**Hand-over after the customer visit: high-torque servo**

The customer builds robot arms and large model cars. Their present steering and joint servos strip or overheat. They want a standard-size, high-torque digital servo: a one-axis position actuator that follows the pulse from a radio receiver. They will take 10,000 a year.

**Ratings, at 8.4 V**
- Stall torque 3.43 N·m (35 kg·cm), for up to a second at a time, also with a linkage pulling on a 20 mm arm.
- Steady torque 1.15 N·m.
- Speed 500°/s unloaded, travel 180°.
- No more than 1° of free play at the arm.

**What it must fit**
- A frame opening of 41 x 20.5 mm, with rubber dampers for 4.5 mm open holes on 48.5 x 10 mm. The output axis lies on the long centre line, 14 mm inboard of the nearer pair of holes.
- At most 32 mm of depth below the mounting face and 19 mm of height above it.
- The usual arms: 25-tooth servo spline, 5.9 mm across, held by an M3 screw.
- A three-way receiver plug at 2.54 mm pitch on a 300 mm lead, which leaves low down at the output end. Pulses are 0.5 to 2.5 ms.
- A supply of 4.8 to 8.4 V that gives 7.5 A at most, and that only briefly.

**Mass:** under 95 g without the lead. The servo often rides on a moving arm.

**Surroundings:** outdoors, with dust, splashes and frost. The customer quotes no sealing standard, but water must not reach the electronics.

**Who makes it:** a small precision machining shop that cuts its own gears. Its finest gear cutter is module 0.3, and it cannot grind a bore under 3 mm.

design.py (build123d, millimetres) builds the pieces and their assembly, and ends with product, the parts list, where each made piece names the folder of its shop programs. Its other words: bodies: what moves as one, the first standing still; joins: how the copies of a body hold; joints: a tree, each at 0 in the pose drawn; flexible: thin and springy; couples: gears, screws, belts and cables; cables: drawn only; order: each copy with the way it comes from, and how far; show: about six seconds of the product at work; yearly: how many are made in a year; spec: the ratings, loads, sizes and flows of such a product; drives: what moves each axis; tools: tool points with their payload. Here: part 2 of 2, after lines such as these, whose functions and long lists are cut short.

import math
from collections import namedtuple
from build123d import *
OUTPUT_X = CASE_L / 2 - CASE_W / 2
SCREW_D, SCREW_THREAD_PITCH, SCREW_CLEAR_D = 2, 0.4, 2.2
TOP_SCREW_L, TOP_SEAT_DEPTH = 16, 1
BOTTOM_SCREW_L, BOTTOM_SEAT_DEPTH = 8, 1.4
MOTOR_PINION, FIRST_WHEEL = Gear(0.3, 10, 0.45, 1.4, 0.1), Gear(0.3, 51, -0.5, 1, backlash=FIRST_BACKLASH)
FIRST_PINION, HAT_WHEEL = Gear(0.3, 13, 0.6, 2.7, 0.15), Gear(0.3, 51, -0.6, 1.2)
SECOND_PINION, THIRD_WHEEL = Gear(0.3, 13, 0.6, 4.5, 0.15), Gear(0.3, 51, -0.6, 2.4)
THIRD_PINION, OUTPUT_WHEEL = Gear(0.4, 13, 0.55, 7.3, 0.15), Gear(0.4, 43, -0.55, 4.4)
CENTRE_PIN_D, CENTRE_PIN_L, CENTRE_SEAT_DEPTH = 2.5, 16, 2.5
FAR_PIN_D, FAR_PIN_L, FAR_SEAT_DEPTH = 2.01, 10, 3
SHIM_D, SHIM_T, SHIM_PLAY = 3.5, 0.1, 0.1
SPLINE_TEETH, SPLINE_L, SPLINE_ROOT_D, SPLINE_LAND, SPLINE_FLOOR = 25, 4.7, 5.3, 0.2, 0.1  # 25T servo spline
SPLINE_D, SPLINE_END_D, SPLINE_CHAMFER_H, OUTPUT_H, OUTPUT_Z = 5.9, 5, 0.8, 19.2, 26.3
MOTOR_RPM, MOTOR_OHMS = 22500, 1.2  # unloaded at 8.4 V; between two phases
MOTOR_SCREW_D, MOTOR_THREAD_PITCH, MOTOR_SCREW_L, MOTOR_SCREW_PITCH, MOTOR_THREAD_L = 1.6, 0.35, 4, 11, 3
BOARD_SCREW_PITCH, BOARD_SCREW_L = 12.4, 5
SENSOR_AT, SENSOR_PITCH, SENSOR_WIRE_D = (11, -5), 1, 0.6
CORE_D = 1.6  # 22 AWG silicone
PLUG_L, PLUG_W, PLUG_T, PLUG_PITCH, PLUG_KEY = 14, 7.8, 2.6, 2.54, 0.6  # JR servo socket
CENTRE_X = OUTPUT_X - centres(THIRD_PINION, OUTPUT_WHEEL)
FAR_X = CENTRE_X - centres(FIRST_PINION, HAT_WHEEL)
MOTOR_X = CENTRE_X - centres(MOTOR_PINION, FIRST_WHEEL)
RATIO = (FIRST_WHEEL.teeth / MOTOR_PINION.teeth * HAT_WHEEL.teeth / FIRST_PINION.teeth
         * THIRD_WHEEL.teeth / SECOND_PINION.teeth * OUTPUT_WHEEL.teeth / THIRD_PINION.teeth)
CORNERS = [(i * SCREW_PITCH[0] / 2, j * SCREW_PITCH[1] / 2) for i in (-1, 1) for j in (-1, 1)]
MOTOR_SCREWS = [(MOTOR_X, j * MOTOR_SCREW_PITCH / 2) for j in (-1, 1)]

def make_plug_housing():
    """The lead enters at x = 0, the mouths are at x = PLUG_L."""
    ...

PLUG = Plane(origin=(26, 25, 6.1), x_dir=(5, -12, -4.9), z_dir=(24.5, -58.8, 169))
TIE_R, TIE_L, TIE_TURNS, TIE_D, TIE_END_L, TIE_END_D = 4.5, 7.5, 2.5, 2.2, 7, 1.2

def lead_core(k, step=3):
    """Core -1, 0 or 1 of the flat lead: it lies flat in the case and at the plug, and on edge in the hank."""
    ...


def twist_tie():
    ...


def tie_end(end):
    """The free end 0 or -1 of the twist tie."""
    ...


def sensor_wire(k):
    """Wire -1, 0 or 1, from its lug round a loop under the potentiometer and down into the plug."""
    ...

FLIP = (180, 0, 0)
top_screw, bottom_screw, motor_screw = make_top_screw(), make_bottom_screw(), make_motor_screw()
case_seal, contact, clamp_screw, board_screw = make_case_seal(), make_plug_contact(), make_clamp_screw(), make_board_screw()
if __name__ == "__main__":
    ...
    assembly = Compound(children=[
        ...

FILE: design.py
        *[Location((*at, BOTTOM_SEAT_DEPTH), FLIP) * bottom_screw for at in CORNERS],  # Bottom screw
        PLUG.location * make_plug_housing(),  # Plug housing-1
        *[PLUG.location * Location((PLUG_L - 1, PLUG_PITCH * k, 0)) * contact for k in (-1, 0, 1)],  # Plug contact
    ])


def thread(male, diameter, pitch, start, end):
    return {"male": male, "d": diameter, "pitch": pitch, "from": start, "to": end}


def case_screw(length):
    return {"bought": f"low head socket screw M2 x {length}, head 3.5, stainless A2", "material": "stainless steel 304", "finish": "stainless steel",
            "threads": [thread(True, SCREW_D, SCREW_THREAD_PITCH, [0, 0, 0], [0, 0, -length])]}


def gear_pin(diameter, length, grams):
    return {"bought": f"hardened dowel pin {diameter} x {length}, ground to +0.005/0, steel", "material": "hardened steel, 60 HRC", "finish": "ground steel", "grams": grams}


def thrust_shim(pin_d):
    return {"bought": f"shim washer {pin_d + SHIM_PLAY:.1f} x {SHIM_D} x {SHIM_T}, phosphor bronze", "material": "phosphor bronze", "finish": "bronze"}


def hinge(name, x):
    return {"name": name, "type": "hinge", "on": "frame", "moves": name, "at": [x, 0, OUTPUT_Z], "axis": [0, 0, 1]}


def mesh(follows, drive, pinion, wheel, between):
    return {"follows": follows, "drive": drive, "ratio": -wheel.teeth / pinion.teeth, "between": between}


def copies(name, count):
    return [f"{name}-{n + 1}" for n in range(count)]


def from_above(*names, travel=22):
    return {"put": list(names), "from": [0, 0, 1], "travel": travel}


def from_below(*names, travel=30):
    return {"put": list(names), "from": [0, 0, -1], "travel": travel}


ALUMINIUM = {"material": "aluminium 6061-T6", "finish": "black anodised aluminium"}
GEAR_STEEL = {"material": "case-hardening steel 16MnCr5", "finish": "steel"}
BRASS = {"material": "brass C360", "finish": "brass"}
MOTOR = f"brushless inrunner motor 16 x 17, 8.4 V, {MOTOR_RPM} rpm, {MOTOR_OHMS} ohm, rated 14 W, 23 mN m stalled, 3 Hall sensors, solder pins, D shaft 1.5"
POTENTIOMETER = "servo potentiometer 10 mm, 5k linear over 220 degrees, turns all round, split D shaft 3"
BEARING = "ball bearing 618/6 (L-1360), 6 x 13 x 3.5, open, greased, 440 N static"
SOCKET = "JR servo socket plug, 3 ways at 2.54 mm, 3 A steady, with gold-plated crimp contacts"
GREASE = "synthetic lithium EP gear grease, NLGI 2, safe on NBR and acetal, 0.4 g"

product = {
    "name": "Brushless digital servo, 35 kg cm, 180 degrees",
    "yearly": 10000,
    "pieces": {
        "Main body": {"folder": "main_body", **ALUMINIUM},
        "Upper case": {"folder": "upper_case", **ALUMINIUM},
        "Bottom cover": {"folder": "bottom_cover", **ALUMINIUM},
        "Output gear": {"folder": "output_gear", **GEAR_STEEL, "finish": "nickel"},
        "Third pinion": {"folder": "third_pinion", **GEAR_STEEL},
        "Third wheel": {"folder": "third_wheel", **GEAR_STEEL},
        "Second pinion": {"folder": "second_pinion", **GEAR_STEEL},
        "Hat wheel": {"folder": "hat_wheel", **GEAR_STEEL},
        "First pinion": {"folder": "first_pinion", **GEAR_STEEL},
        "First wheel": {"folder": "first_wheel", **GEAR_STEEL},
        "Motor pinion": {"folder": "motor_pinion", **BRASS},
        "Pin bush": {"folder": "pin_bush", **BRASS},
        "Far pin bush": {"folder": "far_pin_bush", **BRASS},
        "Clamp strap": {"folder": "clamp_strap", "material": "stainless spring steel 301", "finish": "stainless steel", "flexible": True},
        "Control board": {"folder": "control_board", "material": "FR4", "finish": "green"},
        "Insulating sheet": {"folder": "insulating_sheet", "material": "PET", "finish": "white plastic"},
        "Grommet": {"folder": "grommet", "material": "rubber NBR", "finish": "black rubber"},
        "Centre pin": gear_pin(CENTRE_PIN_D, CENTRE_PIN_L, 0.61),
        "Far pin": gear_pin(FAR_PIN_D, FAR_PIN_L, 0.24),
        "Centre shim": thrust_shim(CENTRE_PIN_D),
        "Far shim": thrust_shim(FAR_PIN_D),
        "Bearing inner ring": {"bought": BEARING, "material": "bearing steel 100Cr6", "finish": "ground steel", "grams": 0.55},
        "Bearing outer ring": {"bought": BEARING, "material": "bearing steel 100Cr6", "finish": "ground steel", "grams": 1.35},
        "Shaft seal": {"bought": "ORING 6x1", "material": "rubber NBR", "finish": "black rubber"},
        "Case seal": {"bought": "O-ring 30 x 0.5, NBR 70", "material": "rubber NBR", "finish": "black rubber", "grams": 0.02},
        "Motor stator": {"bought": MOTOR, "material": "steel, nickel plated", "finish": "nickel", "grams": 13.5,
                         "threads": [thread(False, MOTOR_SCREW_D, MOTOR_THREAD_PITCH, [0, y, 0], [0, y, -MOTOR_THREAD_L]) for x, y in MOTOR_SCREWS]},
        "Motor rotor": {"bought": MOTOR, "material": "stainless steel", "finish": "steel", "grams": 3.5},
        "Motor screw": {"bought": "ISO4762 M1.6x4"},
        "Potentiometer body": {"bought": POTENTIOMETER, "material": "PBT-GF30", "finish": "black plastic", "grams": 0.9},
        "Potentiometer shaft": {"bought": POTENTIOMETER, "material": "acetal (POM)", "finish": "black plastic", "grams": 0.2},
        "Clamp screw": {"bought": "ISO4762 M1.6x4"},
        "Sensor socket": {"bought": "JST SH socket BM03B-SRSS-TB, 3 ways at 1 mm, 1 A, keyed", "material": "PA6", "finish": "white plastic", "grams": 0.06},
        "Sensor plug": {"bought": "JST SH plug SHR-03V-S, 3 ways at 1 mm, 1 A, keyed, crimped on 30 AWG", "material": "PA6", "finish": "white plastic", "grams": 0.04},
        "Board screw": case_screw(BOARD_SCREW_L),
        "Top screw": case_screw(TOP_SCREW_L),
        "Bottom screw": case_screw(BOTTOM_SCREW_L),
        "Plug housing": {"bought": SOCKET, "material": "PA6", "finish": "black plastic", "grams": 0.2},
        "Plug contact": {"bought": SOCKET, "material": "phosphor bronze", "finish": "gold", "grams": 0.07},
    },
    # The shims are free on their pins, and the plug hangs on the lead; both count as frame
    "bodies": {
        "frame": ["Main body-1"],
        "output": ["Output gear-1", "Bearing inner ring-1", "Bearing outer ring-2", "Potentiometer shaft-1"],
        "third gear": ["Third pinion-1", "Third wheel-1"],
        "second gear": ["Second pinion-1", "Hat wheel-1"],
        "first gear": ["First pinion-1", "First wheel-1"],
        "rotor": ["Motor rotor-1", "Motor pinion-1"],
    },
    # The motor's pinion drives by its flat, and retaining compound holds it on.
    # The wheels drive by their stub teeth, and have the same compound, as hardening may loosen their light press
    # Every screw has a medium thread locker, and the insulating sheet is self-adhesive.
    "joins": [
        ["Third wheel-1", "Third pinion-1", "press"], ["Hat wheel-1", "Second pinion-1", "press"], ["First wheel-1", "First pinion-1", "press"],
        ["Motor pinion-1", "Motor rotor-1", "glue"],
        ["Centre pin-1", "Main body-1", "press"], ["Far pin-1", "Main body-1", "press"],
        ["Pin bush-1", "Upper case-1", "press"], ["Far pin bush-1", "Upper case-1", "press"],
        ["Sensor socket-1", "Control board-1", "solder"], ["Sensor plug-1", "Sensor socket-1", "press"],
        ["Bearing outer ring-1", "Upper case-1", "press"], ["Bearing outer ring-2", "Output gear-1", "press"],
        ["Control board-1", "Motor stator-1", "solder"], ["Insulating sheet-1", "Bottom cover-1", "glue"],
    ],
    "joints": [{**hinge("output", OUTPUT_X), "range": [-90, 90]}, hinge("third gear", CENTRE_X), hinge("second gear", FAR_X),
               hinge("first gear", CENTRE_X), hinge("rotor", MOTOR_X)],
    "couples": [
        mesh("third gear", "output", THIRD_PINION, OUTPUT_WHEEL, ["Third pinion-1", "Output gear-1"]),
        mesh("second gear", "third gear", SECOND_PINION, THIRD_WHEEL, ["Second pinion-1", "Third wheel-1"]),
        mesh("first gear", "second gear", FIRST_PINION, HAT_WHEEL, ["First pinion-1", "Hat wheel-1"]),
        mesh("rotor", "first gear", MOTOR_PINION, FIRST_WHEEL, ["Motor pinion-1", "First wheel-1"]),
    ],
    # Stalled, 8.4 V drive 6.5 A through 1.3 ohm of winding, bridge, shunt and lead: 23 mN m, and x 259.6 that is 6 N m before losses.
    # Teeth and pins pass 0.78 of it in fresh grease (friction 0.1) and 0.62 when worn or cold (0.17 to 0.2): 3.7 N m at the least.
    # The last test sets U1's current limit, 5 to 6.5 A, to the peak torque. The rated torque is a third of that. Friction takes 4% of the speed.
    "drives": [{"joint": "output", "by": ["Motor stator-1", "Motor rotor-1"], "rated": 1.15, "peak": 3.43,
                "speed": round(0.96 * 6 * MOTOR_RPM / RATIO, -1), "brake": False}],
    # The rating is a stall torque, not a weight: 3.5 kg hang 10 cm out on the user's arm, with the axis level
    "tools": [{"on": "Output gear-1", "at": [OUTPUT_X, 0, OUTPUT_Z + OUTPUT_H], "payload_kg": 3.5}],

    # VBAT: 4.8 to 8.4 V, 1.7 A at the rated torque and 6.5 A at most, from the receiver through the plug and the lead's outer and middle cores to J1.
    # One second of 6.5 A warms a contact of the plug (10 milliohms) by 16 K, and the winding by 35 K.
    # +3V3: 30 mA from U2 on the board, for the controller U1, the amplifier U3, the Hall sensors and the potentiometer.
    # Command: 0.5 to 2.5 ms pulses on the third core to J1.3 and U1.
    # Motor: bridge Q1 to Q6 (12 A and more) to its phase pins in J2; its Hall pins in J3 to U1. Both are soldered into the board.
    # Current: the bridge returns through the shunt R15. U3 gives 0.25 V an ampere to U1's converter, whose window ends each pulse at the limit, in a reversal too.
    # Heat: the NTC thermistor R13, between two phase pins, to U1's converter.
    # Potentiometer: three wires and a keyed plug to the socket J4, the wiper to U1's converter.
    # There is no brake, fan, fuse or stop button: pulling the plug cuts the drive.
    # U1's program, which is not written here, limits the travel, falls back to 2 A after 1 s at the limit, and cuts the drive at 70 C
    "cables": [
        *[{"d": CORE_D, "finish": "black rubber", "through": lead_core(k)} for k in (-1, 0, 1)],
        *[{"d": SENSOR_WIRE_D, "finish": f"{colour} plastic", "through": sensor_wire(k)} for k, colour in zip((-1, 0, 1), ("black", "yellow", "red"))],
        {"d": TIE_D, "finish": "black plastic", "through": twist_tie()},
        *[{"d": TIE_END_D, "finish": "black plastic", "through": tie_end(end)} for end in (0, -1)],
    ],
    "order": [
        {"put": ["Main body-1"]},
        from_above("Centre pin-1", "Far pin-1"),
        {"group": "motor", "steps": [{"put": ["Motor stator-1", "Motor rotor-1"]}, from_above("Motor pinion-1", travel=5)]},
        from_below("@motor"),
        from_above(*copies("Motor screw", 2)),
        # The potentiometer has its wires and plug soldered on, and its shaft at mid travel.
        from_below("Potentiometer body-1", "Potentiometer shaft-1", travel=35),
        from_below("Clamp strap-1"),
        from_below(*copies("Clamp screw", 2)),
        {"put": ["Plug housing-1", *copies("Plug contact", 3)], "from": [0, 0, 1], "travel": 50},
        from_below("Grommet-1", travel=8),
        # The sensor is plugged in with the board held 20 off. The board is screwed down first, and the motor's pins are soldered after.
        {"group": "board", "steps": [{"put": ["Control board-1"]}, from_above("Sensor socket-1", travel=5), from_above("Sensor plug-1", travel=8)]},
        from_below("@board", travel=20),
        from_below(*copies("Board screw", 2), travel=8),
        # GREASE goes on both pins, the shims, every gear's bore and teeth, and the three O-rings as each is fitted.
        from_above("Centre shim-1", "Far shim-1"),
        {"group": "first gear", "steps": [{"put": ["First pinion-1"]}, from_below("First wheel-1", travel=5)]},
        from_above("@first gear"),
        {"group": "second gear", "steps": [{"put": ["Hat wheel-1"]}, from_above("Second pinion-1", travel=5)]},
        from_above("@second gear"),
        from_above("Centre shim-2"),
        # The output gear is turned until its socket drops onto the flat of the sensor's shaft.
        {"group": "output", "steps": [{"put": ["Output gear-1"]}, from_below("Bearing inner ring-2", "Bearing outer ring-2", travel=5)]},
        from_above("@output"),
        {"group": "third gear", "steps": [{"put": ["Third pinion-1"]}, from_above("Third wheel-1", travel=5)]},
        from_above("@third gear"),
        from_above("Case seal-1"),
        {"group": "upper case", "steps": [{"put": ["Upper case-1"]}, from_below("Pin bush-1", "Far pin bush-1", "Shaft seal-1", travel=15),
                                          from_below("Bearing inner ring-1", "Bearing outer ring-1", travel=15)]},
        from_above("@upper case"),
        from_above(*copies("Top screw", 4), travel=26),
        from_below("Case seal-2", travel=8),
        {"group": "cover", "steps": [{"put": ["Bottom cover-1"]}, from_above("Insulating sheet-1", travel=6)]},
        from_below("@cover", travel=8),
        from_below(*copies("Bottom screw", 4), travel=12),
    ],
    "show": [{"move": {"output": 90}, "seconds": 1.2}, {"move": {"output": -90}, "seconds": 2}, {"move": {"output": -30}, "seconds": 0.8},
             {"move": {"output": 45}, "seconds": 1}, {"move": {"output": 0}, "seconds": 1}],
    "spec": {
        "grams": 76,
        "volts": 8.4, "watts": 55,  # stalled, for 1 s at most; 14 W at the rated torque
        "lubricant": GREASE,
        "loads": [{"joint": "output", "newton_metres": 3.43},
                  {"on": "Output gear-1", "newtons": 175, "way": [0, 1, 0], "at": [OUTPUT_X, 0, OUTPUT_Z + OUTPUT_H - SPLINE_L / 2]}],  # stalled on an arm of 20
    },
}
